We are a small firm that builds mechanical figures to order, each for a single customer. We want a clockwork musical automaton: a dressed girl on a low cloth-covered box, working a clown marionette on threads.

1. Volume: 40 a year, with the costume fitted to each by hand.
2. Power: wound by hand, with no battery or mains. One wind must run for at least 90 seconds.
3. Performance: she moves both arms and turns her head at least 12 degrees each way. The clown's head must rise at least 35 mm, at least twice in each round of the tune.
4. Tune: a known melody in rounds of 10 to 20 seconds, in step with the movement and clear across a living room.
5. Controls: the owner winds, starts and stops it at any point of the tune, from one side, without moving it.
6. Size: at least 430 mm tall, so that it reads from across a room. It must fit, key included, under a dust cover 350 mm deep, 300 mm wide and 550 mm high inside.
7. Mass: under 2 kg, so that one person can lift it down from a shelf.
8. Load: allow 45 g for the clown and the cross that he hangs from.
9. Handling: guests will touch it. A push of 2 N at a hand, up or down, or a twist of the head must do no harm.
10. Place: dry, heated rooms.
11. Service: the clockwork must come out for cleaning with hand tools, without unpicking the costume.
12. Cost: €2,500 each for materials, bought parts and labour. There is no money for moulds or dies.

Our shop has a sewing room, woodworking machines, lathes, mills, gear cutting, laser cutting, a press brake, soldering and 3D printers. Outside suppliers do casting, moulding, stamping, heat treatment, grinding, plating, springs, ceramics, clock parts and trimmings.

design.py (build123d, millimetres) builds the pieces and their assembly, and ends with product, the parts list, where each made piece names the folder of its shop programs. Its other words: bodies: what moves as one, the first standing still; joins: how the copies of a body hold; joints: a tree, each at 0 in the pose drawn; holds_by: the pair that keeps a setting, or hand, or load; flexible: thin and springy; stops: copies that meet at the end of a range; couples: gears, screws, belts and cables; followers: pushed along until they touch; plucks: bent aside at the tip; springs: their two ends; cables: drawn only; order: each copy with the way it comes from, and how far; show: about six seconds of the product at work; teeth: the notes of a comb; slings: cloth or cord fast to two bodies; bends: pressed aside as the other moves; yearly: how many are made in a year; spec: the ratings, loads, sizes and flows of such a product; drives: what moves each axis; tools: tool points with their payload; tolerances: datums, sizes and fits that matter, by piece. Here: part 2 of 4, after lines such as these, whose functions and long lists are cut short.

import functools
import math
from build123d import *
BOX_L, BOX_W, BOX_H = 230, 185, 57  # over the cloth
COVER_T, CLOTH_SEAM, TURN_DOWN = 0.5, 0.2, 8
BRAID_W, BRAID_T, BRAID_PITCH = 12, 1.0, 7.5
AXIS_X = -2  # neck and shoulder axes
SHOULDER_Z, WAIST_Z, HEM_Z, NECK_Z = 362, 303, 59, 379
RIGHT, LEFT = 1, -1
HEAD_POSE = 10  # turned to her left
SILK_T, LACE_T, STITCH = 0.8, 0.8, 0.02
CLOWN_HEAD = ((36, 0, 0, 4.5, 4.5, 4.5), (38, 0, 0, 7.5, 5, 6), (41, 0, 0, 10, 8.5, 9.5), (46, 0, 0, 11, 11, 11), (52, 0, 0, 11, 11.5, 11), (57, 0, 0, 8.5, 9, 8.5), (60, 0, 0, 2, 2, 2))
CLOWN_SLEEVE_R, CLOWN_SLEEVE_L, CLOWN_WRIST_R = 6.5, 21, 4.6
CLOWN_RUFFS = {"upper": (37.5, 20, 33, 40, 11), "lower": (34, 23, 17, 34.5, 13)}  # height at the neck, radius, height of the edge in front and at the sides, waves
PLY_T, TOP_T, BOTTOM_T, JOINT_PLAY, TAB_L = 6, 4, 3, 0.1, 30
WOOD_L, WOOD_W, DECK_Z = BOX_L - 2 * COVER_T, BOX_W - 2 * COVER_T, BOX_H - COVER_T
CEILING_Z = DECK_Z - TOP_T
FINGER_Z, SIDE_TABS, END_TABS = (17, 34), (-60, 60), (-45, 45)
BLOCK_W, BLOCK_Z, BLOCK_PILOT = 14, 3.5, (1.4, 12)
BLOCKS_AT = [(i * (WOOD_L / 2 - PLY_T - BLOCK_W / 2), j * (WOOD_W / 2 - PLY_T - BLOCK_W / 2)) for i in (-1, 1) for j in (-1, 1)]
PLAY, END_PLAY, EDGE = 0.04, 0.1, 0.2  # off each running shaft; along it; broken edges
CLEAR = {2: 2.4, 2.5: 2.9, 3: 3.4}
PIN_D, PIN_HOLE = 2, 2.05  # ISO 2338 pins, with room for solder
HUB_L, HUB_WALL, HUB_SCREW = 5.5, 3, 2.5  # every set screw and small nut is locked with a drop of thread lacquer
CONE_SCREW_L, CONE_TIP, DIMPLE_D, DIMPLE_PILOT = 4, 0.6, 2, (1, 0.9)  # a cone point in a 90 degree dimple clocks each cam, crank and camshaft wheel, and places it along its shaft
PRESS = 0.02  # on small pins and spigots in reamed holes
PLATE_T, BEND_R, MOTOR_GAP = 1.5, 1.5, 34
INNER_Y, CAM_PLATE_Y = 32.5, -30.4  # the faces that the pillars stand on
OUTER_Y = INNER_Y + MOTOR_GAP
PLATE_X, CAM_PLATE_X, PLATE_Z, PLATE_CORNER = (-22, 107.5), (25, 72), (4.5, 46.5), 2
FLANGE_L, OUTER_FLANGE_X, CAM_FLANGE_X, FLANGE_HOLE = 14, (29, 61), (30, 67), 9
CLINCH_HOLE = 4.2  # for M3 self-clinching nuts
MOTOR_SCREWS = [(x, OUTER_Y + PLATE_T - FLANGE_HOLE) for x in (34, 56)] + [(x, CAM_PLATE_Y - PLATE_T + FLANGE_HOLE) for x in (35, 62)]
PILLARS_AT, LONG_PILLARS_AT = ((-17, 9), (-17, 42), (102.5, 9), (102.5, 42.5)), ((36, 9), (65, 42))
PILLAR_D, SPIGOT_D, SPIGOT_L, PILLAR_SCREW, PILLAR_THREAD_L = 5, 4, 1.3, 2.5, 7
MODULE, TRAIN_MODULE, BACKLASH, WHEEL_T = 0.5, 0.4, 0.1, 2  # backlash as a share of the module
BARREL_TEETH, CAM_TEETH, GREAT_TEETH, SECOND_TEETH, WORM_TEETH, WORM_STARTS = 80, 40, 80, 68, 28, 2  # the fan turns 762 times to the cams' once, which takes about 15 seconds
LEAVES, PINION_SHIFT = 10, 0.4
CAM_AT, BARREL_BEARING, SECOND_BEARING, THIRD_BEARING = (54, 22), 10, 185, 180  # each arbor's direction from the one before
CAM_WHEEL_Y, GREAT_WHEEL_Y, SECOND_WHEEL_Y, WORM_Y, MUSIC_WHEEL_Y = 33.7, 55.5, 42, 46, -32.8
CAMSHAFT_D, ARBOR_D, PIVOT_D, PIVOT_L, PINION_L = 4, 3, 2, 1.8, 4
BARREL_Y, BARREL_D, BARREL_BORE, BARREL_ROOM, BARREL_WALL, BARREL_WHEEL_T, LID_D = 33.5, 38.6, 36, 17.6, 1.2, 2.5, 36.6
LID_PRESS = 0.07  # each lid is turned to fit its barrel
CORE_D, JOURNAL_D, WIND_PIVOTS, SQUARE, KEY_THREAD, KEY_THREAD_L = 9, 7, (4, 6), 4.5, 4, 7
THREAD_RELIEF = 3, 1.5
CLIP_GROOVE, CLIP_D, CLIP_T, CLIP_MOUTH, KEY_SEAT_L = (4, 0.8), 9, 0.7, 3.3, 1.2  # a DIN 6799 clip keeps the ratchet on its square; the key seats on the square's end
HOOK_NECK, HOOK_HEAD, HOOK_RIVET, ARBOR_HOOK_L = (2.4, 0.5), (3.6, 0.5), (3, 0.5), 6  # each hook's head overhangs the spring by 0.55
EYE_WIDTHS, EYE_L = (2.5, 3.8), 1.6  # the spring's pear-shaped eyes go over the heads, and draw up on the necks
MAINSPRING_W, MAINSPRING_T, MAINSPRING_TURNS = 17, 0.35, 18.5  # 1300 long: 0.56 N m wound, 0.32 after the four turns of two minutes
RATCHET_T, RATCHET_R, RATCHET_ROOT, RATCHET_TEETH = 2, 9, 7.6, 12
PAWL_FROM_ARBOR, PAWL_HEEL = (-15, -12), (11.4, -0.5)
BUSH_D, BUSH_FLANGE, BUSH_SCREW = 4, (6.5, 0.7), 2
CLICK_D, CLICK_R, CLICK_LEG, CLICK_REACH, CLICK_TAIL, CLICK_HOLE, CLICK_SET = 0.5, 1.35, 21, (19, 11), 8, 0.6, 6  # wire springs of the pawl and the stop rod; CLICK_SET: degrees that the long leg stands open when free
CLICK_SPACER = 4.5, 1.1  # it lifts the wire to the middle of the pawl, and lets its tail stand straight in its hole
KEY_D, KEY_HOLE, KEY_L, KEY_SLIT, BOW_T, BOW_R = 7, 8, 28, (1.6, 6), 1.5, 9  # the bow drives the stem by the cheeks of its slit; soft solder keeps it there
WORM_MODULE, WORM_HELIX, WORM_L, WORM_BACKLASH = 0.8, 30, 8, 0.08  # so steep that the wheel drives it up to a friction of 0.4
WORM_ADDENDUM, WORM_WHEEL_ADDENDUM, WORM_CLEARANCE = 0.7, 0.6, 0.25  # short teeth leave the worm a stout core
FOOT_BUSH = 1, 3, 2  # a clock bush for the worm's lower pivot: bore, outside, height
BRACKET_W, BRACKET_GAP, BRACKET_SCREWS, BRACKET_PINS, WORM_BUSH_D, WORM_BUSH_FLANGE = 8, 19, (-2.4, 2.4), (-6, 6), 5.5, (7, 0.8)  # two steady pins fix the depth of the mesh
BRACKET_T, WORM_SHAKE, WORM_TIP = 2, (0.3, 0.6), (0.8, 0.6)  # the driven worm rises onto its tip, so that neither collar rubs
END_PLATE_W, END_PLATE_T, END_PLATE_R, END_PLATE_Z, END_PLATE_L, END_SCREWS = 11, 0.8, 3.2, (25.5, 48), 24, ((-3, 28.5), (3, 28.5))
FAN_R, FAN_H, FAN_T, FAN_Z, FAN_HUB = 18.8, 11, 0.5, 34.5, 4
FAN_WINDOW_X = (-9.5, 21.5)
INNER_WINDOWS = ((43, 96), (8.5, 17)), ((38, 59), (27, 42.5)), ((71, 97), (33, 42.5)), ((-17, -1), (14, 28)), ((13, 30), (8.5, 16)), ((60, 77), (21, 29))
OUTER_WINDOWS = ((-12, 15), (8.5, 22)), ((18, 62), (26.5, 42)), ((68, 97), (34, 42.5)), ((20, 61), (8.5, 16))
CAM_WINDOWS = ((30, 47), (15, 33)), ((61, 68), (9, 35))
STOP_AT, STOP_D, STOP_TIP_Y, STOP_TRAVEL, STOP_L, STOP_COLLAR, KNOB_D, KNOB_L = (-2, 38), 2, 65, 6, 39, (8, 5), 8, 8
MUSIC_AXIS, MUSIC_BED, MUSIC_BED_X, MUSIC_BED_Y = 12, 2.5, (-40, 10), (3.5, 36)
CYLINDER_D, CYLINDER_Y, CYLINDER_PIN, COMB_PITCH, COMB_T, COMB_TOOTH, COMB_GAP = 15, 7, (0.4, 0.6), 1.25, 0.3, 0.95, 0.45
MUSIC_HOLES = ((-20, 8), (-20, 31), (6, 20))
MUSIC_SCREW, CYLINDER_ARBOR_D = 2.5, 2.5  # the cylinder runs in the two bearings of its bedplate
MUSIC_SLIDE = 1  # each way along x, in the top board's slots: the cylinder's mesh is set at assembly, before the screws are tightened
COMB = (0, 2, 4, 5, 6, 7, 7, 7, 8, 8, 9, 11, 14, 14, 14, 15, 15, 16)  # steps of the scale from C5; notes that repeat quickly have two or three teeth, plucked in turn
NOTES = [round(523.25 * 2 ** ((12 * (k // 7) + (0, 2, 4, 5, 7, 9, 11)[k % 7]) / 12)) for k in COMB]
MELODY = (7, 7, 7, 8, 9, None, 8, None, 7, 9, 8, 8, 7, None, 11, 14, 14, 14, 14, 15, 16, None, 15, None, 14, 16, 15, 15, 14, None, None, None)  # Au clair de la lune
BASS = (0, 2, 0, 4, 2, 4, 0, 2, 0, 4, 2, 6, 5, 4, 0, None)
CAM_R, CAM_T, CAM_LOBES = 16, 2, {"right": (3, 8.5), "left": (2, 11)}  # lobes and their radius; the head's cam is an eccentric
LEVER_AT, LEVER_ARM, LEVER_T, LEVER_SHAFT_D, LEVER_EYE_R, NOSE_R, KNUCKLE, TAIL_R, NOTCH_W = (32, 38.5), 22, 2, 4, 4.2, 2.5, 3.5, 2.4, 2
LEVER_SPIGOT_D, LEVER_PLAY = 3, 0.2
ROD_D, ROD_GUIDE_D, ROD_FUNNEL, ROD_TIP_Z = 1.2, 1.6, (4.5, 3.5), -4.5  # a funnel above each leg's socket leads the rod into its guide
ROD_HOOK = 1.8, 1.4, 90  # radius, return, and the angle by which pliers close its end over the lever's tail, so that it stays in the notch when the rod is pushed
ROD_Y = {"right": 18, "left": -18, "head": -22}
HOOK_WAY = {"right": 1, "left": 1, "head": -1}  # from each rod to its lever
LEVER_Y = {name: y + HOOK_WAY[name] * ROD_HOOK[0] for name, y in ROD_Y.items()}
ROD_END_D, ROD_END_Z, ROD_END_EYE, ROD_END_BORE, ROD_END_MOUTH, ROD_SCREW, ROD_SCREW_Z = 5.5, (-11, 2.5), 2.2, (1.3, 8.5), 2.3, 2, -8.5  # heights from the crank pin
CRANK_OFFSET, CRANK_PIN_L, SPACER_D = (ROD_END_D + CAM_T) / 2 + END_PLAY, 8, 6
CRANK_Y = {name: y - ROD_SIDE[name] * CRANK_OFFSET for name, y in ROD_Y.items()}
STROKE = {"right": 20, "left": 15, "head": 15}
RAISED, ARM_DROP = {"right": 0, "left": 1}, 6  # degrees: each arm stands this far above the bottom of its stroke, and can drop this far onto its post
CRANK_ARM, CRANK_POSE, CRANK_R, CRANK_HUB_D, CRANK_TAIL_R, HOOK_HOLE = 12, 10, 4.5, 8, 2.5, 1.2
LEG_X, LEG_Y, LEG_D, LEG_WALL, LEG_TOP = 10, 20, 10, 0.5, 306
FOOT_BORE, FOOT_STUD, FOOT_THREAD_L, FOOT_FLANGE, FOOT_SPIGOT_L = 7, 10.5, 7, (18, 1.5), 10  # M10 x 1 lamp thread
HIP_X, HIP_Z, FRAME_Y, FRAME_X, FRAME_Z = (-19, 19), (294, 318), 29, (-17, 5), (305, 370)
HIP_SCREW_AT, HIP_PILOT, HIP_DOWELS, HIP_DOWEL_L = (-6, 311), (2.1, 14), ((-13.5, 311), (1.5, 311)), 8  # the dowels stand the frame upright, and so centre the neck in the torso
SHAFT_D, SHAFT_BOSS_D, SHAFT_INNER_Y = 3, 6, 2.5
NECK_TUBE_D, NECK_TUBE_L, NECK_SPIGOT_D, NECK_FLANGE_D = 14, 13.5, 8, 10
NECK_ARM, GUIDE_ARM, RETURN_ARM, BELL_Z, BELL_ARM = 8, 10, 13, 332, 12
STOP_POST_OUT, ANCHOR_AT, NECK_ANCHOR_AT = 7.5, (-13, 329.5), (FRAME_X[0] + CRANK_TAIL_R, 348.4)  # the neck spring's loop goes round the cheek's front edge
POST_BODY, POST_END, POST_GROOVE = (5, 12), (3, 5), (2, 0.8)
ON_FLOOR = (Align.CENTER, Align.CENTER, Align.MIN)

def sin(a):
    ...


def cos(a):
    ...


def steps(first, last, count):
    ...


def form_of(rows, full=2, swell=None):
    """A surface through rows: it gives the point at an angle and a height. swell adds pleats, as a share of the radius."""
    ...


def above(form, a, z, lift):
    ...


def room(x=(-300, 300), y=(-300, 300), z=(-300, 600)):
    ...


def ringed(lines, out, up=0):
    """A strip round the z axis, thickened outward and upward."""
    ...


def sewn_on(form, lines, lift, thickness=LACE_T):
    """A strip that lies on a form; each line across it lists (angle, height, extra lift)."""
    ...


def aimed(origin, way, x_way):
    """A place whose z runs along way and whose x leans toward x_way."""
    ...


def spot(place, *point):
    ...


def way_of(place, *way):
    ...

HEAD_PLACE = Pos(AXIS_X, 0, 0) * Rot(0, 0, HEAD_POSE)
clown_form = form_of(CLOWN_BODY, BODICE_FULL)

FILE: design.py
def make_clown_ruff(name):
    neck, radius, front, side, waves = CLOWN_RUFFS[name]
    form, lines = form_of(CLOWN_HEAD) if neck > CLOWN_HEAD[0][0] else clown_form, []
    for a in steps(3, 357, 8 * waves):
        ahead, swing = max(0, -cos(a)) ** 2, sin(waves * a)
        r = radius - 4 * ahead + 1.2 * swing * ahead + 0.7 * sin(2 * waves * a)
        z = side + (front - side) * ahead + 1.6 * swing
        edge, root = Vector(r * cos(a), r * sin(a), z), above(form, a, neck, 0.3)
        lines.append([root, (root + edge) / 2 + Vector(cos(a), sin(a), 1) * 2 * ahead, edge])
    return ringed(lines, 0.45, 0.6)


def make_clown_sash():
    return sewn_on(clown_form, [[(a, 10, 0), (a, 12.5, 0.3), (a, 15, 0)] for a in steps(2, 358, 32)], STITCH)


def make_clown_cuff():
    lines = [[Vector(r * cos(a), r * sin(a), z) for r, z in ((CLOWN_WRIST_R + SILK_T + 0.15, -1.5), (CLOWN_WRIST_R + 1.8 + 0.6 * sin(9 * a), 4.5))] for a in steps(4, 356, 54)]
    return ringed(lines, 0.6)


# ---------------------------------------------------------------- Box covering
def top_cloth_holes():  # round the legs and the screws
    return punch([(at, d) for places, d in ((LEGS_AT, FOOT_FLANGE[0] + 1), (TOP_SCREWS, 8)) for at in places])


def make_top_cloth():
    """Turned down over all four edges, where the braid covers it."""
    with BuildPart() as cover:
        for plane, wide, long in ((Plane.XZ, BOX_L, BOX_W), (Plane.YZ, BOX_W, BOX_L)):
            with BuildSketch(plane):
                with Locations((0, -TURN_DOWN)):
                    RectangleRounded(wide, 2 * TURN_DOWN, 2 * COVER_T)
                    RectangleRounded(wide - 2 * COVER_T, 2 * (TURN_DOWN - COVER_T), COVER_T, mode=Mode.SUBTRACT)
                add(rectangle((-wide, wide), (-TURN_DOWN, 1)), mode=Mode.INTERSECT)
            extrude(amount=long / 2 - 2 * COVER_T, both=True)
        extrude(Sketch(top_cloth_holes()), amount=-COVER_T, mode=Mode.SUBTRACT)
    return cover.part


def side_cloth_holes():  # for the key and the stop rod
    return punch([(BARREL_AT, KEY_HOLE), (STOP_AT, STOP_D + 1)])


def make_side_cloth():
    """One band round the four walls, with its seam at the back."""
    with BuildPart() as cover:
        with BuildSketch():
            RectangleRounded(BOX_L, BOX_W, 2 * COVER_T)
            RectangleRounded(WOOD_L, WOOD_W, COVER_T, mode=Mode.SUBTRACT)
            with Locations((BOX_L / 2, 0)):
                Rectangle(4 * COVER_T, CLOTH_SEAM, mode=Mode.SUBTRACT)
        extrude(amount=BOX_H - TURN_DOWN)
        with BuildSketch(Plane.XZ.offset(-BOX_W / 2)):
            add(side_cloth_holes())
        extrude(amount=COVER_T, mode=Mode.SUBTRACT)
    return cover.part


def make_braid():
    with BuildPart() as braid:
        with BuildSketch():
            RectangleRounded(BOX_L + 2 * BRAID_T, BOX_W + 2 * BRAID_T, 2 * COVER_T + BRAID_T)
            RectangleRounded(BOX_L, BOX_W, 2 * COVER_T, mode=Mode.SUBTRACT)
        extrude(amount=BRAID_W)
        for turn, long, out in ((0, BOX_L, BOX_W), (90, BOX_W, BOX_L), (180, BOX_L, BOX_W), (270, BOX_W, BOX_L)):  # the weave
            with Locations(Rot(0, 0, turn) * Pos(0, out / 2 + BRAID_T, BRAID_W / 2 - 0.5)):
                with GridLocations(BRAID_PITCH, 1, int(long / BRAID_PITCH), 1):
                    Box(BRAID_PITCH - 3, BRAID_T, BRAID_W - 5, mode=Mode.SUBTRACT)
    return braid.part


# ---------------------------------------------------------------- Layout of the mechanism
def toward(at, distance, angle):
    return at[0] + distance * cos(angle), at[1] + distance * sin(angle)


def bearing_of(start, end):
    return math.degrees(math.atan2(end[1] - start[1], end[0] - start[0]))


def corner(a, b, opposite):
    return math.degrees(math.acos((a * a + b * b - opposite * opposite) / (2 * a * b)))


def on_y(at, y, way=1, turn=0):
    """A place at (x, z) whose z runs along y, either way; its x is turned from +x toward +z."""
    return Location(Plane((at[0], y, at[1]), x_dir=(cos(turn), 0, sin(turn)), z_dir=(0, way, 0)))


def point_y(at, y):
    return [at[0], y, at[1]]


BARREL_AT = toward(CAM_AT, MODULE * (BARREL_TEETH + CAM_TEETH) / 2, BARREL_BEARING)
SECOND_AT = toward(CAM_AT, TRAIN_MODULE * (GREAT_TEETH + LEAVES) / 2, SECOND_BEARING)
THIRD_AT = toward(SECOND_AT, TRAIN_MODULE * (SECOND_TEETH + LEAVES) / 2, THIRD_BEARING)
WORM_PITCH = math.pi * WORM_MODULE / cos(WORM_HELIX)
WORM_LEAD, WORM_PITCH_D, WORM_WHEEL_R = WORM_STARTS * WORM_PITCH, WORM_STARTS * WORM_MODULE / sin(WORM_HELIX), WORM_TEETH * WORM_PITCH / math.tau
WORM_AT = toward(THIRD_AT, WORM_WHEEL_R + WORM_PITCH_D / 2, 180)
BRACKET_SCREWS_AT, BRACKET_PINS_AT = ([(WORM_AT[0], WORM_AT[1] + z) for z in heights] for heights in (BRACKET_SCREWS, BRACKET_PINS))
MUSIC_BEARING = 180 - math.degrees(math.asin((CEILING_Z - MUSIC_AXIS - CAM_AT[1]) / (MODULE * CAM_TEETH)))
MUSIC_AT = toward(CAM_AT, MODULE * CAM_TEETH, MUSIC_BEARING)
MUSIC_PLACE = Pos(MUSIC_AT[0], MUSIC_WHEEL_Y, CEILING_Z) * Rot(180, 0, 0)
MUSIC_SCREWS = [tuple(spot(MUSIC_PLACE, *at))[:2] for at in MUSIC_HOLES]
TOP_HOLES = [(at, CLEAR[3], "drill") for at in MOTOR_SCREWS]
TOP_SCREWS = MOTOR_SCREWS + MUSIC_SCREWS
LEGS_AT = [(LEG_X, side * LEG_Y) for side in (RIGHT, LEFT)]
FACE_Y = OUTER_Y + PLATE_T  # the outside of the outer plate
PAWL_AT = (BARREL_AT[0] + PAWL_FROM_ARBOR[0], BARREL_AT[1] + PAWL_FROM_ARBOR[1])
CLICKS_AT = [(PAWL_AT[0] + PAWL_HEEL[0] + CLICK_REACH[0], PAWL_AT[1] + PAWL_HEEL[1] - CLICK_R - CLICK_D / 2), (STOP_AT[0] - STOP_D / 2 - CLICK_R - CLICK_D / 2, STOP_AT[1] - CLICK_REACH[1])]
CLICK_TURNS = 180, 90
END_SCREWS_AT = [(WORM_AT[0] + x, z) for x, z in END_SCREWS]
HOOK_Y = BARREL_Y + BARREL_WALL + BARREL_ROOM / 2
NECK_CRANK_Z = FRAME_Z[1] - PLATE_T - NECK_TUBE_L - END_PLAY - HUB_L - CAM_T


def bell_angle(head):
    """How far the bell crank is pulled round at that turn of the head."""
    return math.degrees(math.asin(NECK_ARM * sin(head) / BELL_ARM))


def bell_pull(head):
    return CRANK_ARM * (sin(bell_angle(head)) - sin(bell_angle(-STROKE["head"])))


def arm_pull(name, raised):
    return CRANK_ARM * (sin(CRANK_POSE + RAISED[name]) - sin(CRANK_POSE + RAISED[name] - raised))


def flank_r(name):
    """The radius of a cam's flank, negative where it is hollow."""
    low = CAM_R - LIFT[name]
    if name not in CAM_LOBES:
        return (CAM_R + low) / 2
    lobes, r = CAM_LOBES[name]
    c, half = CAM_R - r, 180 / lobes
    return (c * c + low * low - 2 * c * low * cos(half) - r * r) / (2 * (low - r - c * cos(half)))


LIFT = {name: arm_pull(name, STROKE[name]) for name in CAM_LOBES} | {"head": bell_pull(STROKE["head"])}
PULLED = {name: arm_pull(name, RAISED[name]) for name in CAM_LOBES} | {"head": bell_pull(HEAD_POSE)}
NOSE_FROM_CAM = {name: CAM_R - lift + NOSE_R + PULLED[name] for name, lift in LIFT.items()}
LEVER_TURN = {name: bearing_of(LEVER_AT, CAM_AT) + corner(LEVER_ARM, math.dist(LEVER_AT, CAM_AT), d) for name, d in NOSE_FROM_CAM.items()}
CAM_TURN = {name: bearing_of(CAM_AT, toward(LEVER_AT, LEVER_ARM, turn)) for name, turn in LEVER_TURN.items()}
# A valley lies under the right lever. The left cam leads it and the head's cam lags, so that their loads peak apart.
CAM_TURN |= {name: CAM_TURN[name] + way * (180 - corner(flank_r(name) - CAM_R + LIFT[name], NOSE_FROM_CAM[name], flank_r(name) + NOSE_R)) for name, way in (("left", -1), ("head", 1))}
LEVER_PLACE = {name: on_y(LEVER_AT, LEVER_Y[name] + LEVER_T / 2, -1, turn) for name, turn in LEVER_TURN.items()}
CAM_PLACE = {name: on_y(CAM_AT, LEVER_Y[name] - way * CAM_T / 2, way, CAM_TURN[name]) for name, way in (("right", 1), ("left", 1), ("head", -1))}
SHOULDER_AT, BELL_AT = (AXIS_X, SHOULDER_Z), (AXIS_X, BELL_Z)
CRANK_PLACE = {name: on_y(SHOULDER_AT, CRANK_Y[name] - side * CAM_T / 2, side, CRANK_POSE) for name, side in (("right", RIGHT), ("left", LEFT))}
BELL_PLACE = on_y(BELL_AT, CRANK_Y["head"] - CAM_T / 2, 1, -bell_angle(HEAD_POSE))
NECK_CRANK_PLACE = HEAD_PLACE * Pos(0, 0, NECK_CRANK_Z)
ROD_TOP = {name: toward(SHOULDER_AT, CRANK_ARM, CRANK_POSE) for name in CAM_LOBES} | {"head": toward(BELL_AT, CRANK_ARM, -bell_angle(HEAD_POSE))}
ROD_X = AXIS_X + CRANK_ARM * (1 + cos(CRANK_POSE)) / 2
ROD_END_PLACE = {name: Pos(ROD_X, ROD_Y[name], z) for name, (_, z) in ROD_TOP.items()}
HOOK_SEAT = math.sqrt((ROD_HOOK[0] - ROD_D / 2) ** 2 - (LEVER_T / 2) ** 2)  # from the roof of the notch up to the hook's centre
HOOK_Z = {name: LEVER_AT[1] + (ROD_X - LEVER_AT[0]) * sin(turn) / cos(turn) + HOOK_SEAT for name, turn in LEVER_TURN.items()}
ROD_L = {name: round(ROD_TOP[name][1] + ROD_TIP_Z - HOOK_Z[name]) for name in ("right", "head")}
ROD_PLACE = {name: Pos(ROD_X, ROD_Y[name], z) * Rot(0, 0, -90 * HOOK_WAY[name]) for name, z in HOOK_Z.items()}
CRANK_FLANK = 180 + CRANK_POSE + ARM_DROP + math.degrees(math.acos((CRANK_R - CRANK_TAIL_R) / CRANK_ARM))  # the way that the tail's underside faces on its stop
STOP_POST_AT = toward(toward(SHOULDER_AT, CRANK_R + POST_END[0] / 2, CRANK_FLANK), STOP_POST_OUT, CRANK_FLANK - 90)
SPRING_ENDS = {
    "left": (Vector(point_y(ANCHOR_AT, CRANK_Y["left"])), spot(CRANK_PLACE["left"], -CRANK_ARM, 0, CAM_T / 2), POST_END[0] / 2, CRANK_TAIL_R + 0.1),
    "head": (Vector(point_y(NECK_ANCHOR_AT, FRAME_Y)), spot(HEAD_PLACE, -RETURN_ARM, 0, NECK_ANCHOR_AT[1]), 0.05, CRANK_TAIL_R + 0.3)}  # both hooks' seats, and the room that each hook takes
SPRING_L = {name: round((b - a).length - first - last, 1) for name, (a, b, first, last) in SPRING_ENDS.items()}
SPRING_PLACE = {name: aimed(a + (b - a).normalized() * first, b - a, (1, 0, 0)) for name, (a, b, first, _) in SPRING_ENDS.items()}


# ---------------------------------------------------------------- Common features
def outline_of(lands, start=0):
    """The (radius, z) corners of a turned piece from its lands (diameter, length), with both ends broken."""
    points, z = [], start
    for d, length in lands:
        points += [(d / 2, z), (d / 2, z := z + length)]
    (r0, z0), (r1, z1) = points[0], points[-1]
    return [(r0 - EDGE, z0), (r0, z0 + EDGE), *points[1:-1], (r1, z1 - EDGE), (r1 - EDGE, z1)]


def turned(lands, bore=0, start=0):
    points = outline_of(lands, start)
    with BuildPart() as piece:
        with BuildSketch(Plane.XZ):
            Polygon((bore / 2, points[0][1]), *points, (bore / 2, points[-1][1]), align=None)
        revolve(axis=Axis.Z)
    return piece.part


def drilled(d, depth, at, way):
    """A hole with the drill's point."""
    place = aimed(at, way, (0.3, 0.5, 0.8))
    return (Solid.make_cylinder(d / 2, depth) + Solid.make_cone(d / 2, 0, 0.3 * d, Plane.XY.offset(depth))).moved(place)


def radial_hole(d, z, length=12, angle=0):
    return Solid.make_cylinder(d / 2, length, Plane((0, 0, z), z_dir=(cos(angle), sin(angle), 0)))


def cross_hole(d, z, angle=0, length=20):
    return Solid.make_cylinder(d / 2, length, Plane((*toward((0, 0), -length / 2, angle), z), z_dir=(cos(angle), sin(angle), 0)))


def dimple(d, at, way):
    """The seat of a cone-point set screw in a shaft of that diameter; `way` points from the axis to the screw."""
    mouth = Vector(at) + Vector(way) * d / 2
    return drilled(*DIMPLE_PILOT, mouth, -Vector(way)) + Solid.make_cone(DIMPLE_D / 2, 0, DIMPLE_D / 2, Plane(mouth, z_dir=-Vector(way)))


def seats(shaft_place, hubs):
    """Where the set screws of those hubs (place, height of the screw) meet a shaft: (point on its axis, way out)."""
    return [(spot(shaft_place.inverse() * place, 0, 0, z), way_of(shaft_place.inverse() * place, 1, 0, 0)) for place, z in hubs]


def web(a, ra, b, rb):
    """Two circles and their tangents."""
    way, spread = bearing_of(a, b), math.degrees(math.acos((ra - rb) / math.dist(a, b)))
    p, q, r, s = toward(a, ra, way + spread), toward(a, ra, way - spread), toward(b, rb, way - spread), toward(b, rb, way + spread)
    return Face(Wire([Edge.make_three_point_arc(p, toward(a, -ra, way), q), Edge.make_line(q, r), Edge.make_three_point_arc(r, toward(b, rb, way), s), Edge.make_line(s, p)]))


def tip_d(teeth, shift=0, module=MODULE, helix=0, addendum=None):
    return module * (teeth / cos(helix) + 2 * shift) + 2 * (addendum or module)


def toothed(teeth, shift=0, module=MODULE, helix=0, addendum=None):
    """The outline of an involute wheel, with a tooth on +x."""
    pitch, pressure = module * teeth / 2 / cos(helix), math.atan(math.tan(math.radians(20)) / cos(helix))
    base, root, tip = pitch * math.cos(pressure), pitch - module * (1.25 - shift), tip_d(teeth, shift, module, helix, addendum) / 2
    involute = lambda r: math.tan(a := math.acos(min(base / r, 1))) - a
    half = lambda r: math.degrees(module * (math.pi / 2 + 2 * shift * math.tan(math.radians(20)) - BACKLASH) / cos(helix) / 2 / pitch + involute(pitch) - involute(r))
    low, foot, edges = max(root + 0.35 * module, base), math.degrees(0.15 * module / root), []
    for a in steps(0, 360, teeth)[:-1]:
        up, down = ([toward((0, 0), r, a + way * half(r)) for r in (low, (low + tip) / 2, tip)] for way in (-1, 1))
        feet = [toward((0, 0), root, t) for t in (a - half(low) - foot, a + half(low) + foot, a + 180 / teeth, a + 360 / teeth - half(low) - foot)]
        edges += [Edge.make_three_point_arc(*up), Edge.make_three_point_arc(up[2], toward((0, 0), tip, a), down[2]), Edge.make_three_point_arc(*down[::-1]), Edge.make_three_point_arc(*feet[1:])]
        edges += [Edge.make_line(feet[0], up[0]), Edge.make_line(down[0], feet[1])]
    return Face(Wire(edges))


def bent_wire(points, d, radius):
    with BuildPart() as wire:
        with BuildLine() as path:
            FilletPolyline(*points, radius=radius)
        with BuildSketch(Plane(points[0], z_dir=Vector(points[1]) - Vector(points[0]))):
            Circle(d / 2)
        sweep(path=path.line)
    return wire.part


def rectangle(x, y):
    return Face(Wire.make_polygon([(x[0], y[0]), (x[1], y[0]), (x[1], y[1]), (x[0], y[1])]))


def punch(holes):
    return [Face(Wire.make_circle(d / 2, Plane((*at, 0)))) for at, d in holes]


def channel(width, height, length, t=PLATE_T):
    """A U of plate along x, bent at a radius of its thickness: the outside of its back lies on z = 0."""
    with BuildPart() as u:
        with BuildSketch(Plane.YZ):
            with Locations((0, height)):
                RectangleRounded(width + 2 * t, 2 * height, 2 * t)
                RectangleRounded(width, 2 * (height - t), t, mode=Mode.SUBTRACT)
            add(rectangle((-width, width), (height, 3 * height)), mode=Mode.SUBTRACT)
        extrude(amount=length / 2, both=True)
    return u.part


# ---------------------------------------------------------------- Box
def make_top_board():
    with BuildPart() as board:
        with BuildSketch():
            Rectangle(WOOD_L, WOOD_W)
            with Locations(*[(x, side * WOOD_W / 2) for x in SIDE_TABS for side in (RIGHT, LEFT)]):
                Rectangle(TAB_L + JOINT_PLAY, 2 * PLY_T, mode=Mode.SUBTRACT)
            with Locations(*[(end * WOOD_L / 2, y) for y in END_TABS for end in (1, -1)]):
                Rectangle(2 * PLY_T, TAB_L + JOINT_PLAY, mode=Mode.SUBTRACT)
            add(punch([(at, LEG_D + 0.3) for at in LEGS_AT]), mode=Mode.SUBTRACT)
            with Locations(*MUSIC_SCREWS):
                SlotCenterToCenter(2 * MUSIC_SLIDE, CLEAR[MUSIC_SCREW], mode=Mode.SUBTRACT)
        extrude(amount=TOP_T)
        for at, d, _ in TOP_HOLES:
            with Locations((*at, TOP_T)):
                Hole(d / 2)
    return board.part


RIGHT_WALL_HOLES = [(BARREL_AT, KEY_HOLE, "cut"), (STOP_AT, STOP_D + 0.5, "drill")]

def make_side_wall(holes=()):
    with BuildPart() as wall:
        with BuildSketch():
            add(rectangle((-WOOD_L / 2, WOOD_L / 2), (0, CEILING_Z)))
            with Locations(*[(x, CEILING_Z) for x in SIDE_TABS]):
                Rectangle(TAB_L, 2 * TOP_T)
            with Locations(*[(end * WOOD_L / 2, sum(FINGER_Z) / 2) for end in (1, -1)]):
                Rectangle(2 * PLY_T, FINGER_Z[1] - FINGER_Z[0] + JOINT_PLAY, mode=Mode.SUBTRACT)
        extrude(amount=PLY_T)
        for at, d, _ in holes:
            with Locations((*at, PLY_T)):
                Hole(d / 2)
    return wall.part


def make_left_wall():
    return make_side_wall()


def make_right_wall():
    return make_side_wall(RIGHT_WALL_HOLES)


def make_end_wall():
    with BuildPart() as wall:
        with BuildSketch():
            add(rectangle((PLY_T - WOOD_W / 2, WOOD_W / 2 - PLY_T), (0, CEILING_Z)))
            add(rectangle((-WOOD_W / 2, WOOD_W / 2), FINGER_Z))
            with Locations(*[(y, CEILING_Z) for y in END_TABS]):
                Rectangle(TAB_L, 2 * TOP_T)
        extrude(amount=PLY_T)
    return wall.part


def make_corner_block():
    with BuildPart() as block:
        Box(BLOCK_W, BLOCK_W, CEILING_Z - BLOCK_Z, align=ON_FLOOR)
        add(drilled(*BLOCK_PILOT, (0, 0, 0), (0, 0, 1)), mode=Mode.SUBTRACT)
    return block.part


def make_bottom_cover():
    with BuildPart() as cover:
        with BuildSketch():
            RectangleRounded(WOOD_L - 2 * PLY_T - 1, WOOD_W - 2 * PLY_T - 1, 2)
        extrude(amount=BOTTOM_T)
        with Locations(*[(*at, BOTTOM_T) for at in BLOCKS_AT]):
            CounterSinkHole(CLEAR[2] / 2, 2, counter_sink_angle=90)
    return cover.part


# ---------------------------------------------------------------- Motor frame. A hole is (place, diameter, how it is made)
TRAIN_HOLES = [(CAM_AT, CAMSHAFT_D, "ream"), (SECOND_AT, PIVOT_D, "ream"), (THIRD_AT, PIVOT_D, "ream"), *((at, SPIGOT_D, "ream") for at in PILLARS_AT)]
CAM_HOLES = [(at, SPIGOT_D, "ream") for at in LONG_PILLARS_AT]
INNER_HOLES = [*TRAIN_HOLES, *CAM_HOLES, (LEVER_AT, LEVER_SPIGOT_D, "ream"), (BARREL_AT, WIND_PIVOTS[0], "ream"), *((at, CLEAR[2], "cut") for at in BRACKET_SCREWS_AT), *((at, PIN_D, "ream") for at in BRACKET_PINS_AT)]
OUTER_HOLES = [*TRAIN_HOLES, (BARREL_AT, WIND_PIVOTS[1], "ream"), (STOP_AT, STOP_D + 0.1, "drill"), *((at, BUSH_SCREW + 0.1, "drill") for at in (PAWL_AT, *CLICKS_AT)),
               *((at, CLEAR[2], "cut") for at in END_SCREWS_AT), *((toward(toward(at, CLICK_TAIL, turn), CLICK_R, turn + 90), CLICK_HOLE, "drill") for at, turn in zip(CLICKS_AT, CLICK_TURNS))]
CAM_PLATE_HOLES = [(CAM_AT, CAMSHAFT_D, "ream"), (LEVER_AT, LEVER_SPIGOT_D, "ream"), *CAM_HOLES]


def plate(reach, holes, windows, flange=None, screws=()):
    """A motor plate, drawn as seen from her left; its flange, at the top, points to +z."""
    with BuildPart() as piece:
        with BuildSketch() as face:
            add(rectangle(reach, PLATE_Z))
            for window in windows:
                add(rectangle(*window), mode=Mode.SUBTRACT)
            fillet(face.vertices(), PLATE_CORNER)
            add(punch([hole[:2] for hole in holes]), mode=Mode.SUBTRACT)
        extrude(amount=PLATE_T)
        if flange:
            with BuildSketch(Plane.YZ.offset(flange[0])):
                with Locations((CEILING_Z - FLANGE_L, FLANGE_L)):
                    RectangleRounded(2 * FLANGE_L, 2 * FLANGE_L, BEND_R + PLATE_T)
                    RectangleRounded(2 * (FLANGE_L - PLATE_T), 2 * (FLANGE_L - PLATE_T), BEND_R, mode=Mode.SUBTRACT)
                add(rectangle((PLATE_Z[1], CEILING_Z + 1), (-1, FLANGE_L)), mode=Mode.INTERSECT)
            extrude(amount=flange[1] - flange[0])
            with Locations(*[Location((x, CEILING_Z, FLANGE_HOLE), (90, 0, 0)) for x in screws]):
                Cylinder(CLINCH_HOLE / 2, 2 * PLATE_T, mode=Mode.SUBTRACT)
    return piece.part


def make_inner_plate():
    with BuildPart() as inner:
        add(plate(PLATE_X, INNER_HOLES, INNER_WINDOWS))
        with BuildSketch() as window:  # the fan swings through it
            add(rectangle(FAN_WINDOW_X, (FAN_Z - 1.5, CEILING_Z + PLATE_CORNER)))
            fillet(window.vertices(), PLATE_CORNER)
        extrude(amount=PLATE_T, mode=Mode.SUBTRACT)
    return inner.part


def make_outer_plate():
    return plate(PLATE_X, OUTER_HOLES, OUTER_WINDOWS, OUTER_FLANGE_X, [x for x, _ in MOTOR_SCREWS[:2]])


def across(holes):
    return [((-x, z), d, how) for (x, z), d, how in holes]


def windows_across(windows):
    return [((-x[1], -x[0]), z) for x, z in windows]


def make_cam_plate():
    """Drawn as seen from her right."""
    return plate([-x for x in CAM_PLATE_X[::-1]], across(CAM_PLATE_HOLES), windows_across(CAM_WINDOWS), [-x for x in CAM_FLANGE_X[::-1]], [-x for x, _ in MOTOR_SCREWS[2:]])


def pillar_lands(length):
    return (SPIGOT_D - PLAY, SPIGOT_L), (PILLAR_D, length), (SPIGOT_D - PLAY, SPIGOT_L)


LONG_PILLAR_L = INNER_Y - PLATE_T - CAM_PLATE_Y


def make_pillar(length=MOTOR_GAP):
    with BuildPart() as pillar:
        add(turned(pillar_lands(length), start=-SPIGOT_L))
        for z, way in ((-SPIGOT_L, 1), (length + SPIGOT_L, -1)):
            add(drilled(PILLAR_SCREW, PILLAR_THREAD_L, (0, 0, z), (0, 0, way)), mode=Mode.SUBTRACT)
    return pillar.part


def make_long_pillar():
    return make_pillar(LONG_PILLAR_L)


# ---------------------------------------------------------------- Barrel and winding
BARREL_L = BARREL_ROOM + 2 * BARREL_WALL
BARREL_LANDS = (tip_d(BARREL_TEETH), BARREL_WHEEL_T), (BARREL_D, BARREL_L - BARREL_WHEEL_T)
LID_LANDS = ((LID_D + LID_PRESS, BARREL_WALL),)
BARREL_RIM = (BARREL_D - BARREL_BORE) / 2 + 0.04  # from the hook's shoulder, whose edges sit on the hollow wall
BARREL_HOOK_LANDS = HOOK_RIVET, (PIN_D, BARREL_RIM), HOOK_NECK, HOOK_HEAD
HOOK_BLANK_LANDS = (PIN_D, BARREL_RIM + HOOK_RIVET[1] * (HOOK_RIVET[0] / PIN_D) ** 2), HOOK_NECK, HOOK_HEAD
ARBOR_HOOK_LANDS = (PIN_D + PRESS, ARBOR_HOOK_L), HOOK_NECK, HOOK_HEAD
CORE_Y = BARREL_Y + BARREL_WALL + END_PLAY / 2
ARBOR_Y = INNER_Y + END_PLAY - PIVOT_L
RATCHET_Y = FACE_Y + END_PLAY
CLIP_Y = RATCHET_Y + RATCHET_T + END_PLAY
KEY_Y = CLIP_Y + CLIP_GROOVE[1] + KEY_SEAT_L
WIND_LANDS = ((WIND_PIVOTS[0] - PLAY, PIVOT_L), (JOURNAL_D - PLAY, CORE_Y - INNER_Y - END_PLAY), (CORE_D, BARREL_ROOM - END_PLAY),
              (JOURNAL_D - PLAY, OUTER_Y - CORE_Y - BARREL_ROOM), (WIND_PIVOTS[1] - PLAY, KEY_Y - OUTER_Y + END_PLAY), THREAD_RELIEF, (KEY_THREAD, KEY_THREAD_L - THREAD_RELIEF[1]))
KEY_LANDS = ((KEY_D, KEY_L + KEY_SLIT[1]),)
BUSH_LANDS = (BUSH_D - PLAY, LEVER_T + 2 * END_PLAY), BUSH_FLANGE
CLICK_PATH = ((CLICK_TAIL, -CLICK_R, -CLICK_SPACER[1] - PLATE_T - 0.5), (CLICK_TAIL, -CLICK_R, CLICK_D / 2), (-CLICK_R, -CLICK_R, CLICK_D / 2), (-CLICK_R, CLICK_R, CLICK_D / 2), (CLICK_LEG, CLICK_R, CLICK_D / 2))


def make_barrel():
    with BuildPart() as barrel:
        extrude(toothed(BARREL_TEETH), amount=BARREL_WHEEL_T)
        add(turned(((BARREL_D, BARREL_L),)))
        with Locations((0, 0, BARREL_L)):
            Hole(JOURNAL_D / 2)
            CounterBoreHole(BARREL_BORE / 2, LID_D / 2, BARREL_WALL, BARREL_ROOM + BARREL_WALL)
        add(radial_hole(PIN_HOLE, HOOK_Y - BARREL_Y, BARREL_D).moved(Pos(CORE_D, 0, 0)), mode=Mode.SUBTRACT)  # outer hook
    return barrel.part


def make_barrel_lid():
    return turned(LID_LANDS, JOURNAL_D)


def hook(lands):
    """A headed stud; z = 0 is the shoulder under its neck."""
    return turned(lands, start=-sum(length for _, length in lands[:-2]))


def make_barrel_hook():
    """Put in from inside the drum, and riveted over outside."""
    return hook(BARREL_HOOK_LANDS)


def make_arbor_hook():
    return hook(ARBOR_HOOK_LANDS)


def make_barrel_arbor():
    with BuildPart() as arbor:
        add(grooved(turned(WIND_LANDS), *CLIP_GROOVE, CLIP_Y - ARBOR_Y))
        with BuildSketch(Plane.XY.offset(RATCHET_Y - ARBOR_Y)):
            Circle(CORE_D)
            Rectangle(SQUARE, SQUARE, mode=Mode.SUBTRACT)
        extrude(amount=KEY_Y - RATCHET_Y, mode=Mode.SUBTRACT)
        add(cross_hole(PIN_D, HOOK_Y - ARBOR_Y), mode=Mode.SUBTRACT)  # inner hook
    return arbor.part


def make_mainspring():
    """Each end has an eye for its hook. Its coils are spread evenly from the arbor to the barrel's wall"""
    first, last, halves = CORE_D / 2 + MAINSPRING_T / 2, BARREL_BORE / 2 - MAINSPRING_T / 2, round(2 * MAINSPRING_TURNS)
    radii = [first, first, *steps(first + 1.4, last - 1.2, halves - 3), last, last]
    with BuildPart() as spring:
        with BuildSketch():
            with BuildLine():
                sides = [[((r + t) * (-1) ** k, 0) for k, r in enumerate(radii)] for t in (-MAINSPRING_T / 2, MAINSPRING_T / 2)]
                for side in sides:
                    for a, b in zip(side, side[1:]):
                        ThreePointArc(a, ((a[0] + b[0]) / 2, (a[0] - b[0]) / 2), b)
                Line(sides[0][0], sides[1][0])
                Line(sides[0][-1], sides[1][-1])
            make_face()
        extrude(amount=MAINSPRING_W / 2, both=True)
        for r, at_hook, way in ((first, 90, 1), (last, 270 - BARREL_BEARING, -1)):
            for d, angle in zip(EYE_WIDTHS, (at_hook, at_hook + way * math.degrees(EYE_L / r))):
                add(radial_hole(d, 0, 1.1, angle).moved(Pos(*toward((0, 0), r - 0.7, angle))), mode=Mode.SUBTRACT)
    return spring.part


def make_ratchet():
    with BuildPart() as ratchet:
        with BuildSketch():
            Polygon(*[toward((0, 0), r, a + turn) for a in steps(0, 360, RATCHET_TEETH)[:-1] for r, turn in ((RATCHET_ROOT, 0), (RATCHET_R, 0), (RATCHET_R, 3))], align=None)
            Rectangle(SQUARE + 0.1, SQUARE + 0.1, mode=Mode.SUBTRACT)
        extrude(amount=RATCHET_T)
    return ratchet.part


def make_pawl():
    x, z = -PAWL_FROM_ARBOR[0] - 0.02, -PAWL_FROM_ARBOR[1]
    with BuildPart() as pawl:
        with BuildSketch():
            Polygon((0, -2), (PAWL_HEEL[0] - 4, 0.6), PAWL_HEEL, (x, z - RATCHET_R - 0.8), (x, z - RATCHET_ROOT - 0.02), (x - 5, z - RATCHET_R + 0.2), (0, 3), align=None)
            Circle(LEVER_EYE_R)
            Circle(BUSH_D / 2, mode=Mode.SUBTRACT)
        extrude(amount=RATCHET_T)
    return pawl.part


def make_pawl_bush():
    return turned(BUSH_LANDS, BUSH_SCREW + 0.1)


def make_click_spring():
    return bent_wire(CLICK_PATH, CLICK_D, CLICK_R - 0.05)


def make_click_spacer():
    return turned((CLICK_SPACER,), BUSH_SCREW + 0.1)


def make_key_stem():
    with BuildPart() as stem:
        add(turned(KEY_LANDS))
        add(drilled(KEY_THREAD, KEY_THREAD_L + 3, (0, 0, 0), (0, 0, 1)), mode=Mode.SUBTRACT)
        with Locations((0, 0, KEY_L)):
            Box(2 * KEY_D, *KEY_SLIT, align=ON_FLOOR, mode=Mode.SUBTRACT)
    return stem.part


def make_key_bow():
    with BuildPart() as bow:
        with BuildSketch():
            with Locations((0, BOW_R)):
                SlotOverall(4 * BOW_R, 2 * BOW_R)
                with GridLocations(2.3 * BOW_R, 1, 2, 1):
                    Circle(BOW_R / 2, mode=Mode.SUBTRACT)
        extrude(amount=BOW_T)
    return bow.part


# ---------------------------------------------------------------- Train and governor
WHEELS = {"cam": (CAMSHAFT_D, CAM_TEETH, 0, MODULE, 0), "great": (CAMSHAFT_D, GREAT_TEETH, -PINION_SHIFT, TRAIN_MODULE, 0), "second": (ARBOR_D, SECOND_TEETH, -PINION_SHIFT, TRAIN_MODULE, 0),
          "worm": (ARBOR_D, WORM_TEETH, 0, WORM_MODULE, WORM_HELIX, WORM_WHEEL_ADDENDUM)}  # bore, teeth, shift, module, helix
PINION = LEAVES, PINION_SHIFT, TRAIN_MODULE
PINION_Y = {"second": GREAT_WHEEL_Y, "third": SECOND_WHEEL_Y}  # at the wheel that drives it
WHEEL_PLACES = [on_y(CAM_AT, CAM_WHEEL_Y, 1, BARREL_BEARING + 180 / CAM_TEETH + 90), on_y(CAM_AT, MUSIC_WHEEL_Y, -1, MUSIC_BEARING + 90), on_y(CAM_AT, GREAT_WHEEL_Y, 1, SECOND_BEARING + 90),
                on_y(SECOND_AT, SECOND_WHEEL_Y + WHEEL_T, -1, THIRD_BEARING + 90), on_y(THIRD_AT, WORM_Y - WHEEL_T / 2, 1, 270)]
CAMSHAFT_HUBS = [(place, WHEEL_T + HUB_L / 2) for place in (*WHEEL_PLACES[:3], *CAM_PLACE.values())]
CAMSHAFT_Y = (MUSIC_WHEEL_Y - WHEEL_T - HUB_L, FACE_Y)
CAMSHAFT_LANDS = ((CAMSHAFT_D - PLAY, CAMSHAFT_Y[1] - CAMSHAFT_Y[0]),)
CAMSHAFT_PLACE = on_y(CAM_AT, CAMSHAFT_Y[0])
WORM_TIP_D, WORM_ROOT_D = WORM_PITCH_D + 2 * WORM_ADDENDUM, WORM_PITCH_D - 2 * (WORM_WHEEL_ADDENDUM + WORM_CLEARANCE)
WORM_NECK_D, WORM_NECK_L = WORM_ROOT_D - 0.04, 3.5
WORM_FLANK = math.degrees(math.atan(math.tan(math.radians(20)) / cos(WORM_HELIX)))  # in the axial section
WORM_PIVOT_D, WORM_START = PIVOT_D - PLAY, -BRACKET_GAP / 2 - BRACKET_T + 0.3
WORM_COLLARS = [(BRACKET_GAP - WORM_L) / 2 - shake - WORM_NECK_L for shake in WORM_SHAKE]
WORM_LANDS = ((FOOT_BUSH[0] - PLAY, WORM_SHAKE[0] - BRACKET_GAP / 2 - WORM_START), (ARBOR_D, WORM_COLLARS[0]), (WORM_NECK_D, WORM_NECK_L), (WORM_TIP_D, WORM_L), (WORM_NECK_D, WORM_NECK_L), (ARBOR_D, WORM_COLLARS[1]),
              (WORM_PIVOT_D, END_PLATE_Z[1] - PLAY - WORM_TIP[1] - WORM_AT[1] - BRACKET_GAP / 2 + WORM_SHAKE[1]), WORM_TIP)
WORM_BUSH_LANDS = (WORM_BUSH_D - PLAY, BRACKET_T), WORM_BUSH_FLANGE
BRACKET_H = WORM_Y - INNER_Y + BRACKET_W / 2
KNOB_LANDS = (KNOB_D / 2 + 1, KNOB_L - 3), (KNOB_D, 3)


def wheel_lands(name):
    bore, *teeth = WHEELS[name]
    return (tip_d(*teeth), WHEEL_T), (bore + 2 * HUB_WALL, HUB_L)


def hubbed(web_solid, bore, hub_d, hub_l=HUB_L):
    """A wheel, cam or crank with a hub and its set screw."""
    with BuildPart() as piece:
        add(web_solid)
        Cylinder(hub_d / 2, WHEEL_T + hub_l, align=ON_FLOOR)
        Cylinder(bore / 2, WHEEL_T + hub_l, align=ON_FLOOR, mode=Mode.SUBTRACT)
        add(radial_hole(HUB_SCREW, WHEEL_T + hub_l / 2, hub_d), mode=Mode.SUBTRACT)
    return piece.part


def make_wheel(name):
    bore, *teeth = WHEELS[name]
    if name == "worm":
        twist = math.degrees(WHEEL_T * math.tan(math.radians(WORM_HELIX)) / WORM_WHEEL_R)
        rim = Solid.extrude_linear_with_rotation(toothed(*teeth).rotate(Axis.Z, -twist / 2), (0, 0, 0), (0, 0, WHEEL_T), twist)
    else:
        rim = Solid.extrude(toothed(*teeth), (0, 0, WHEEL_T))
    return hubbed(rim, bore, bore + 2 * HUB_WALL)


def make_cam_wheel():
    return make_wheel("cam")


def make_great_wheel():
    return make_wheel("great")


def make_second_wheel():
    return make_wheel("second")


def make_worm_wheel():
    return make_wheel("worm")


def pinion_start(name):
    return PINION_Y[name] + (WHEEL_T - PINION_L) / 2 - ARBOR_Y


def pinion_lands(name):
    before, pivot = pinion_start(name) - PIVOT_L, (PIVOT_D - PLAY, PIVOT_L)
    return pivot, (ARBOR_D - PLAY, before), (tip_d(*PINION), PINION_L), (ARBOR_D - PLAY, MOTOR_GAP - 2 * END_PLAY - before - PINION_L), pivot


def make_pinion(name):
    lands = pinion_lands(name)
    with BuildPart() as pinion:
        add(turned((lands[0], (ARBOR_D - PLAY, MOTOR_GAP - 2 * END_PLAY), lands[-1])))
        extrude(toothed(*PINION).moved(Pos(0, 0, pinion_start(name))), amount=PINION_L)
    return pinion.part


def make_second_pinion():
    return make_pinion("second")


def make_third_pinion():
    return make_pinion("third")


def dimpled(shaft, d, places):
    with BuildPart() as piece:
        add(shaft)
        add([dimple(d, at, way) for at, way in places], mode=Mode.SUBTRACT)
    return piece.part


def make_camshaft():
    return dimpled(turned(CAMSHAFT_LANDS), CAMSHAFT_D - PLAY, seats(CAMSHAFT_PLACE, CAMSHAFT_HUBS))


def groove_width(d):
    return WORM_PITCH / 2 + WORM_BACKLASH + (d - WORM_PITCH_D) * math.tan(math.radians(WORM_FLANK))


def make_worm():
    corners = [(d / 2, 0, way * groove_width(d) / 2) for d, way in ((WORM_ROOT_D, -1), (WORM_TIP_D + 0.2, -1), (WORM_TIP_D + 0.2, 1), (WORM_ROOT_D, 1))]
    turn = Solid.sweep(Face(Wire.make_polygon(corners)), Wire([Edge.make_helix(WORM_LEAD, WORM_LEAD, WORM_PITCH_D / 2)]), is_frenet=True)
    with BuildPart() as thread:
        Cylinder(WORM_TIP_D / 2, WORM_L, rotation=(0, 0, 100))
        for start in steps(0, 360, WORM_STARTS)[:-1]:
            for k in (-1, 0):
                add(turn.moved(Pos(0, 0, k * WORM_LEAD) * Rot(0, 0, start)), mode=Mode.SUBTRACT)
    with BuildPart() as worm:
        add(turned((*WORM_LANDS[:2], (WORM_NECK_D, WORM_L + 2 * WORM_NECK_L), *WORM_LANDS[-3:]), start=WORM_START))
        add(thread.part)
    return worm.part


def make_worm_bracket():
    with BuildPart() as bracket:
        add(channel(BRACKET_GAP, BRACKET_H, BRACKET_W, BRACKET_T))
        for way, d in ((1, WORM_BUSH_D), (-1, FOOT_BUSH[1])):
            add(radial_hole(d, WORM_Y - INNER_Y, BRACKET_GAP, 90 * way), mode=Mode.SUBTRACT)
        with Locations(*[(0, y, 0) for y in (*BRACKET_SCREWS, *BRACKET_PINS)]):
            Cylinder(PIN_D / 2, 2 * BRACKET_T, mode=Mode.SUBTRACT)
    return bracket.part


def make_worm_bush():
    return turned(WORM_BUSH_LANDS, PIVOT_D)


def make_end_plate():
    """It takes the worm's thrust on its tip; its holes let the end shake be set."""
    low, top, reach = END_PLATE_Z[0], END_PLATE_Z[1] + END_PLATE_T, END_PLATE_L + END_PLATE_R
    with BuildPart() as end:
        with BuildSketch(Plane.YZ):
            with Locations((top - reach, reach)):
                RectangleRounded(2 * reach, 2 * reach, END_PLATE_R + END_PLATE_T)
                RectangleRounded(2 * (reach - END_PLATE_T), 2 * (reach - END_PLATE_T), END_PLATE_R, mode=Mode.SUBTRACT)
            add(rectangle((low, top), (0, END_PLATE_L)), mode=Mode.INTERSECT)
        extrude(amount=END_PLATE_W / 2, both=True)
        with Locations(*END_SCREWS):
            Cylinder(CLEAR[2] / 2, 2 * END_PLATE_T, mode=Mode.SUBTRACT)
    return end.part


def make_fan_hub():
    with BuildPart() as hub:
        Box(FAN_HUB, FAN_HUB, FAN_H, align=ON_FLOOR)
        Cylinder(PIVOT_D / 2, FAN_H, align=ON_FLOOR, mode=Mode.SUBTRACT)
    return hub.part


def make_fan_blade():
    with BuildPart() as blade:
        with BuildSketch() as outline:
            add(rectangle((-FAN_HUB / 2, FAN_R), (0, FAN_H)))
            fillet(outline.vertices().group_by(Axis.X)[-1], 1.5)
        extrude(amount=FAN_T)
    return blade.part


def make_stop_rod():
    return turned(((STOP_D, STOP_L),))


def make_stop_knob():
    return turned(KNOB_LANDS, PIN_HOLE)


def make_stop_collar():
    with BuildPart() as collar:
        add(turned((STOP_COLLAR,), STOP_D + 0.05))
        add(cross_hole(HUB_SCREW, STOP_COLLAR[1] / 2), mode=Mode.SUBTRACT)
    return collar.part


# ---------------------------------------------------------------- Music unit, bought without a motor
CYLINDER_L, COMB_TIP_X = COMB_PITCH * len(NOTES), -CYLINDER_D / 2 - COMB_GAP
COMB_TEETH = [(CYLINDER_Y + COMB_PITCH * (k + 0.5), round(math.sqrt(835000 * COMB_T / hz), 2)) for k, hz in enumerate(NOTES)]  # place and length of each steel tongue
COMB_SEAT_X, COMB_Z = (MUSIC_BED_X[0] + 1, MUSIC_BED_X[0] + 9), MUSIC_AXIS - COMB_T / 2


def make_music_bedplate():
    with BuildPart() as bed:
        with BuildSketch() as base:
            add(rectangle(MUSIC_BED_X, MUSIC_BED_Y))
            fillet(base.vertices(), 3)
            add(punch([(at, MUSIC_SCREW) for at in MUSIC_HOLES]), mode=Mode.SUBTRACT)
        extrude(amount=MUSIC_BED)
        add(room(COMB_SEAT_X, (CYLINDER_Y, CYLINDER_Y + CYLINDER_L), (0, COMB_Z)))
        for y in (CYLINDER_Y - 2.1, CYLINDER_Y + CYLINDER_L + 0.1):
            add(room((-3, 3), (y, y + 2), (0, MUSIC_AXIS + 3)))
        add(radial_hole(CYLINDER_ARBOR_D, MUSIC_AXIS, 50, 90), mode=Mode.SUBTRACT)
    return bed.part


def make_music_comb():
    with BuildPart() as comb:
        for y, length in COMB_TEETH:
            add(room((COMB_SEAT_X[0], COMB_TIP_X - length), (y - COMB_PITCH / 2, y + COMB_PITCH / 2), (COMB_Z, COMB_Z + 1.5)))
            add(room((COMB_TIP_X - length, COMB_TIP_X), (y - COMB_TOOTH / 2, y + COMB_TOOTH / 2), (COMB_Z, COMB_Z + COMB_T)))
        with Locations(*[(sum(COMB_SEAT_X) / 2, CYLINDER_Y + CYLINDER_L * k, COMB_Z + 1.5) for k in (0.25, 0.75)]):  # its two screws
            Cylinder(2.5, 1.8, align=ON_FLOOR)
    return comb.part


def pinning():
    """The tooth and the angle of each pin."""
    for line, every in ((MELODY, 1), (BASS, 2)):
        for k, note in enumerate(line):
            if note is not None:
                yield COMB.index(note) + line[:k].count(note) % COMB.count(note), 360 * (k * every + 0.5) / len(MELODY)


def make_music_cylinder():
    with BuildPart() as cylinder:
        extrude(toothed(CAM_TEETH).rotate(Axis.Z, MUSIC_BEARING + 180 / CAM_TEETH), amount=WHEEL_T)
        add(turned(((CYLINDER_ARBOR_D - PLAY, CYLINDER_Y + CYLINDER_L + 2.5),)))
        with Locations((0, 0, CYLINDER_Y)):
            Cylinder(CYLINDER_D / 2, CYLINDER_L, align=ON_FLOOR)
        add([radial_hole(CYLINDER_PIN[0], COMB_TEETH[tooth][0], CYLINDER_D / 2 + CYLINDER_PIN[1], 180 - angle) for tooth, angle in pinning()])
    return cylinder.part


# ---------------------------------------------------------------- Cams, levers and rods
LEVER_SHAFT_Y = CAM_PLATE_Y - PLATE_T
BETWEEN_LEVERS = LEVER_Y["left"] + (LEVER_T + LEVER_PLAY) / 2, LEVER_Y["right"] - (LEVER_T + LEVER_PLAY) / 2
LEVER_SHAFT_LANDS = ((LEVER_SPIGOT_D - PLAY, PLATE_T + END_PLAY), (LEVER_SHAFT_D - PLAY, BETWEEN_LEVERS[0] - CAM_PLATE_Y - END_PLAY), (SPACER_D, BETWEEN_LEVERS[1] - BETWEEN_LEVERS[0]),
                     (LEVER_SHAFT_D - PLAY, INNER_Y - PLATE_T - BETWEEN_LEVERS[1]), (LEVER_SPIGOT_D + PRESS, PLATE_T))
SHORT_SPACER_L = LEVER_Y["left"] - LEVER_Y["head"] - LEVER_T - LEVER_PLAY
LONG_SPACER_L = INNER_Y - PLATE_T - LEVER_Y["right"] - LEVER_T / 2 - LEVER_PLAY
CAM_HUB_D = CAMSHAFT_D + 2 * HUB_WALL


def cam_outline(name):
    """Round lobes joined by tangent flanks, with a valley on +x."""
    low = CAM_R - LIFT[name]
    if name not in CAM_LOBES:
        return Face(Wire.make_circle(flank_r(name), Plane((-LIFT[name] / 2, 0, 0))))
    lobes, r = CAM_LOBES[name]
    half = 180 / lobes
    centre = toward((0, 0), CAM_R - r, half)
    x, y = toward(centre, math.copysign(r, -flank_r(name)), bearing_of(centre, (low - flank_r(name), 0)))
    arcs = [Edge.make_three_point_arc((x, -y), (low, 0), (x, y)), Edge.make_three_point_arc((x, y), toward((0, 0), CAM_R, half), Vector(x, -y).rotate(Axis.Z, 2 * half))]
    return Face(Wire([arc.rotate(Axis.Z, 2 * half * k) for k in range(lobes) for arc in arcs]))


def make_cam(name):
    return hubbed(Solid.extrude(cam_outline(name), (0, 0, CAM_T)), CAMSHAFT_D, CAM_HUB_D)


def make_right_arm_cam():
    return make_cam("right")


def make_left_arm_cam():
    return make_cam("left")


def make_head_cam():
    return make_cam("head")


LEVER_HOLES = [((0, 0), LEVER_SHAFT_D, "ream")]


def make_cam_lever():
    with BuildPart() as lever:
        with BuildSketch():
            add(web((0, 0), LEVER_EYE_R, (-LEVER_ARM, 0), TAIL_R))
            add(web((0, 0), LEVER_EYE_R, (LEVER_ARM, KNUCKLE), NOSE_R))
            add(web((LEVER_ARM, KNUCKLE), NOSE_R, (LEVER_ARM, 0), NOSE_R))
            with Locations((-LEVER_ARM, -TAIL_R)):  # the notch for the rod's hook
                RectangleRounded(NOTCH_W, 2 * TAIL_R, 0.4, mode=Mode.SUBTRACT)
            add(punch([hole[:2] for hole in LEVER_HOLES]), mode=Mode.SUBTRACT)
        extrude(amount=LEVER_T)
    return lever.part


def make_lever_shaft():
    return turned(LEVER_SHAFT_LANDS)


def make_short_spacer():
    return turned(((SPACER_D, SHORT_SPACER_L),), LEVER_SHAFT_D + 0.1)


def make_long_spacer():
    return turned(((SPACER_D, LONG_SPACER_L),), LEVER_SHAFT_D + 0.1)


def make_rod_end():
    """It hangs on a crank pin; its set screw fixes the rod's working length."""
    low, high = ROD_END_Z
    with BuildPart() as end:
        add(turned(((ROD_END_D, high - low),), start=low))
        add(drilled(*ROD_END_BORE, (0, 0, low), (0, 0, 1)), mode=Mode.SUBTRACT)
        add(Solid.make_cone(ROD_END_MOUTH / 2, 0, ROD_END_MOUTH / 2, Plane.XY.offset(low)), mode=Mode.SUBTRACT)  # lead-in
        add([cross_hole(ROD_END_EYE, 0, 90), cross_hole(ROD_SCREW, ROD_SCREW_Z)], mode=Mode.SUBTRACT)
    return end.part


def hooked_wire(length, radius, back, closed=0):
    """Straight down to z = 0, round a half turn toward -x, up again, and in by the angle `closed`."""
    with BuildPart() as wire:
        with BuildLine(Plane.XZ) as path:
            Line((0, length), (0, 0))
            ThreePointArc((0, 0), (-radius, -radius), (-2 * radius, 0))
            Line((-2 * radius, 0), (-2 * radius, back))
            if closed:
                CenterArc((-radius, back), radius, 180, -closed)
        with BuildSketch(Plane.XY.offset(length)):
            Circle(ROD_D / 2)
        sweep(path=path.line)
    return wire.part


def make_arm_rod():
    return hooked_wire(ROD_L["right"], *ROD_HOOK)


def make_head_rod():
    return hooked_wire(ROD_L["head"], *ROD_HOOK)


# ---------------------------------------------------------------- Legs, shoulders and neck
ROD_GUIDES_AT = [(ROD_X, y) for y in ROD_Y.values()]
FOOT_LANDS = (LEG_D, FOOT_STUD), FOOT_FLANGE, (LEG_D - 2 * LEG_WALL - 0.06, FOOT_SPIGOT_L)
LEG_Z = DECK_Z + FOOT_FLANGE[1]
FRAME_MIDDLE_X = sum(FRAME_X) / 2
FRAME_PLACE = Pos(FRAME_MIDDLE_X, 0, FRAME_Z[1]) * Rot(180, 0, 0)

CHEEK_HOLES = {side: [(SHOULDER_AT, SHAFT_D, "ream"), (STOP_POST_AT, CLEAR[PILLAR_SCREW], "drill"), (HIP_SCREW_AT, CLEAR[3], "drill"), *((at, PIN_D, "ream") for at in HIP_DOWELS), *more]
               for side, more in ((RIGHT, [(NECK_ANCHOR_AT, HOOK_HOLE, "drill")]), (LEFT, [(ANCHOR_AT, CLEAR[PILLAR_SCREW], "drill"), (BELL_AT, BUSH_SCREW + 0.1, "drill")]))}
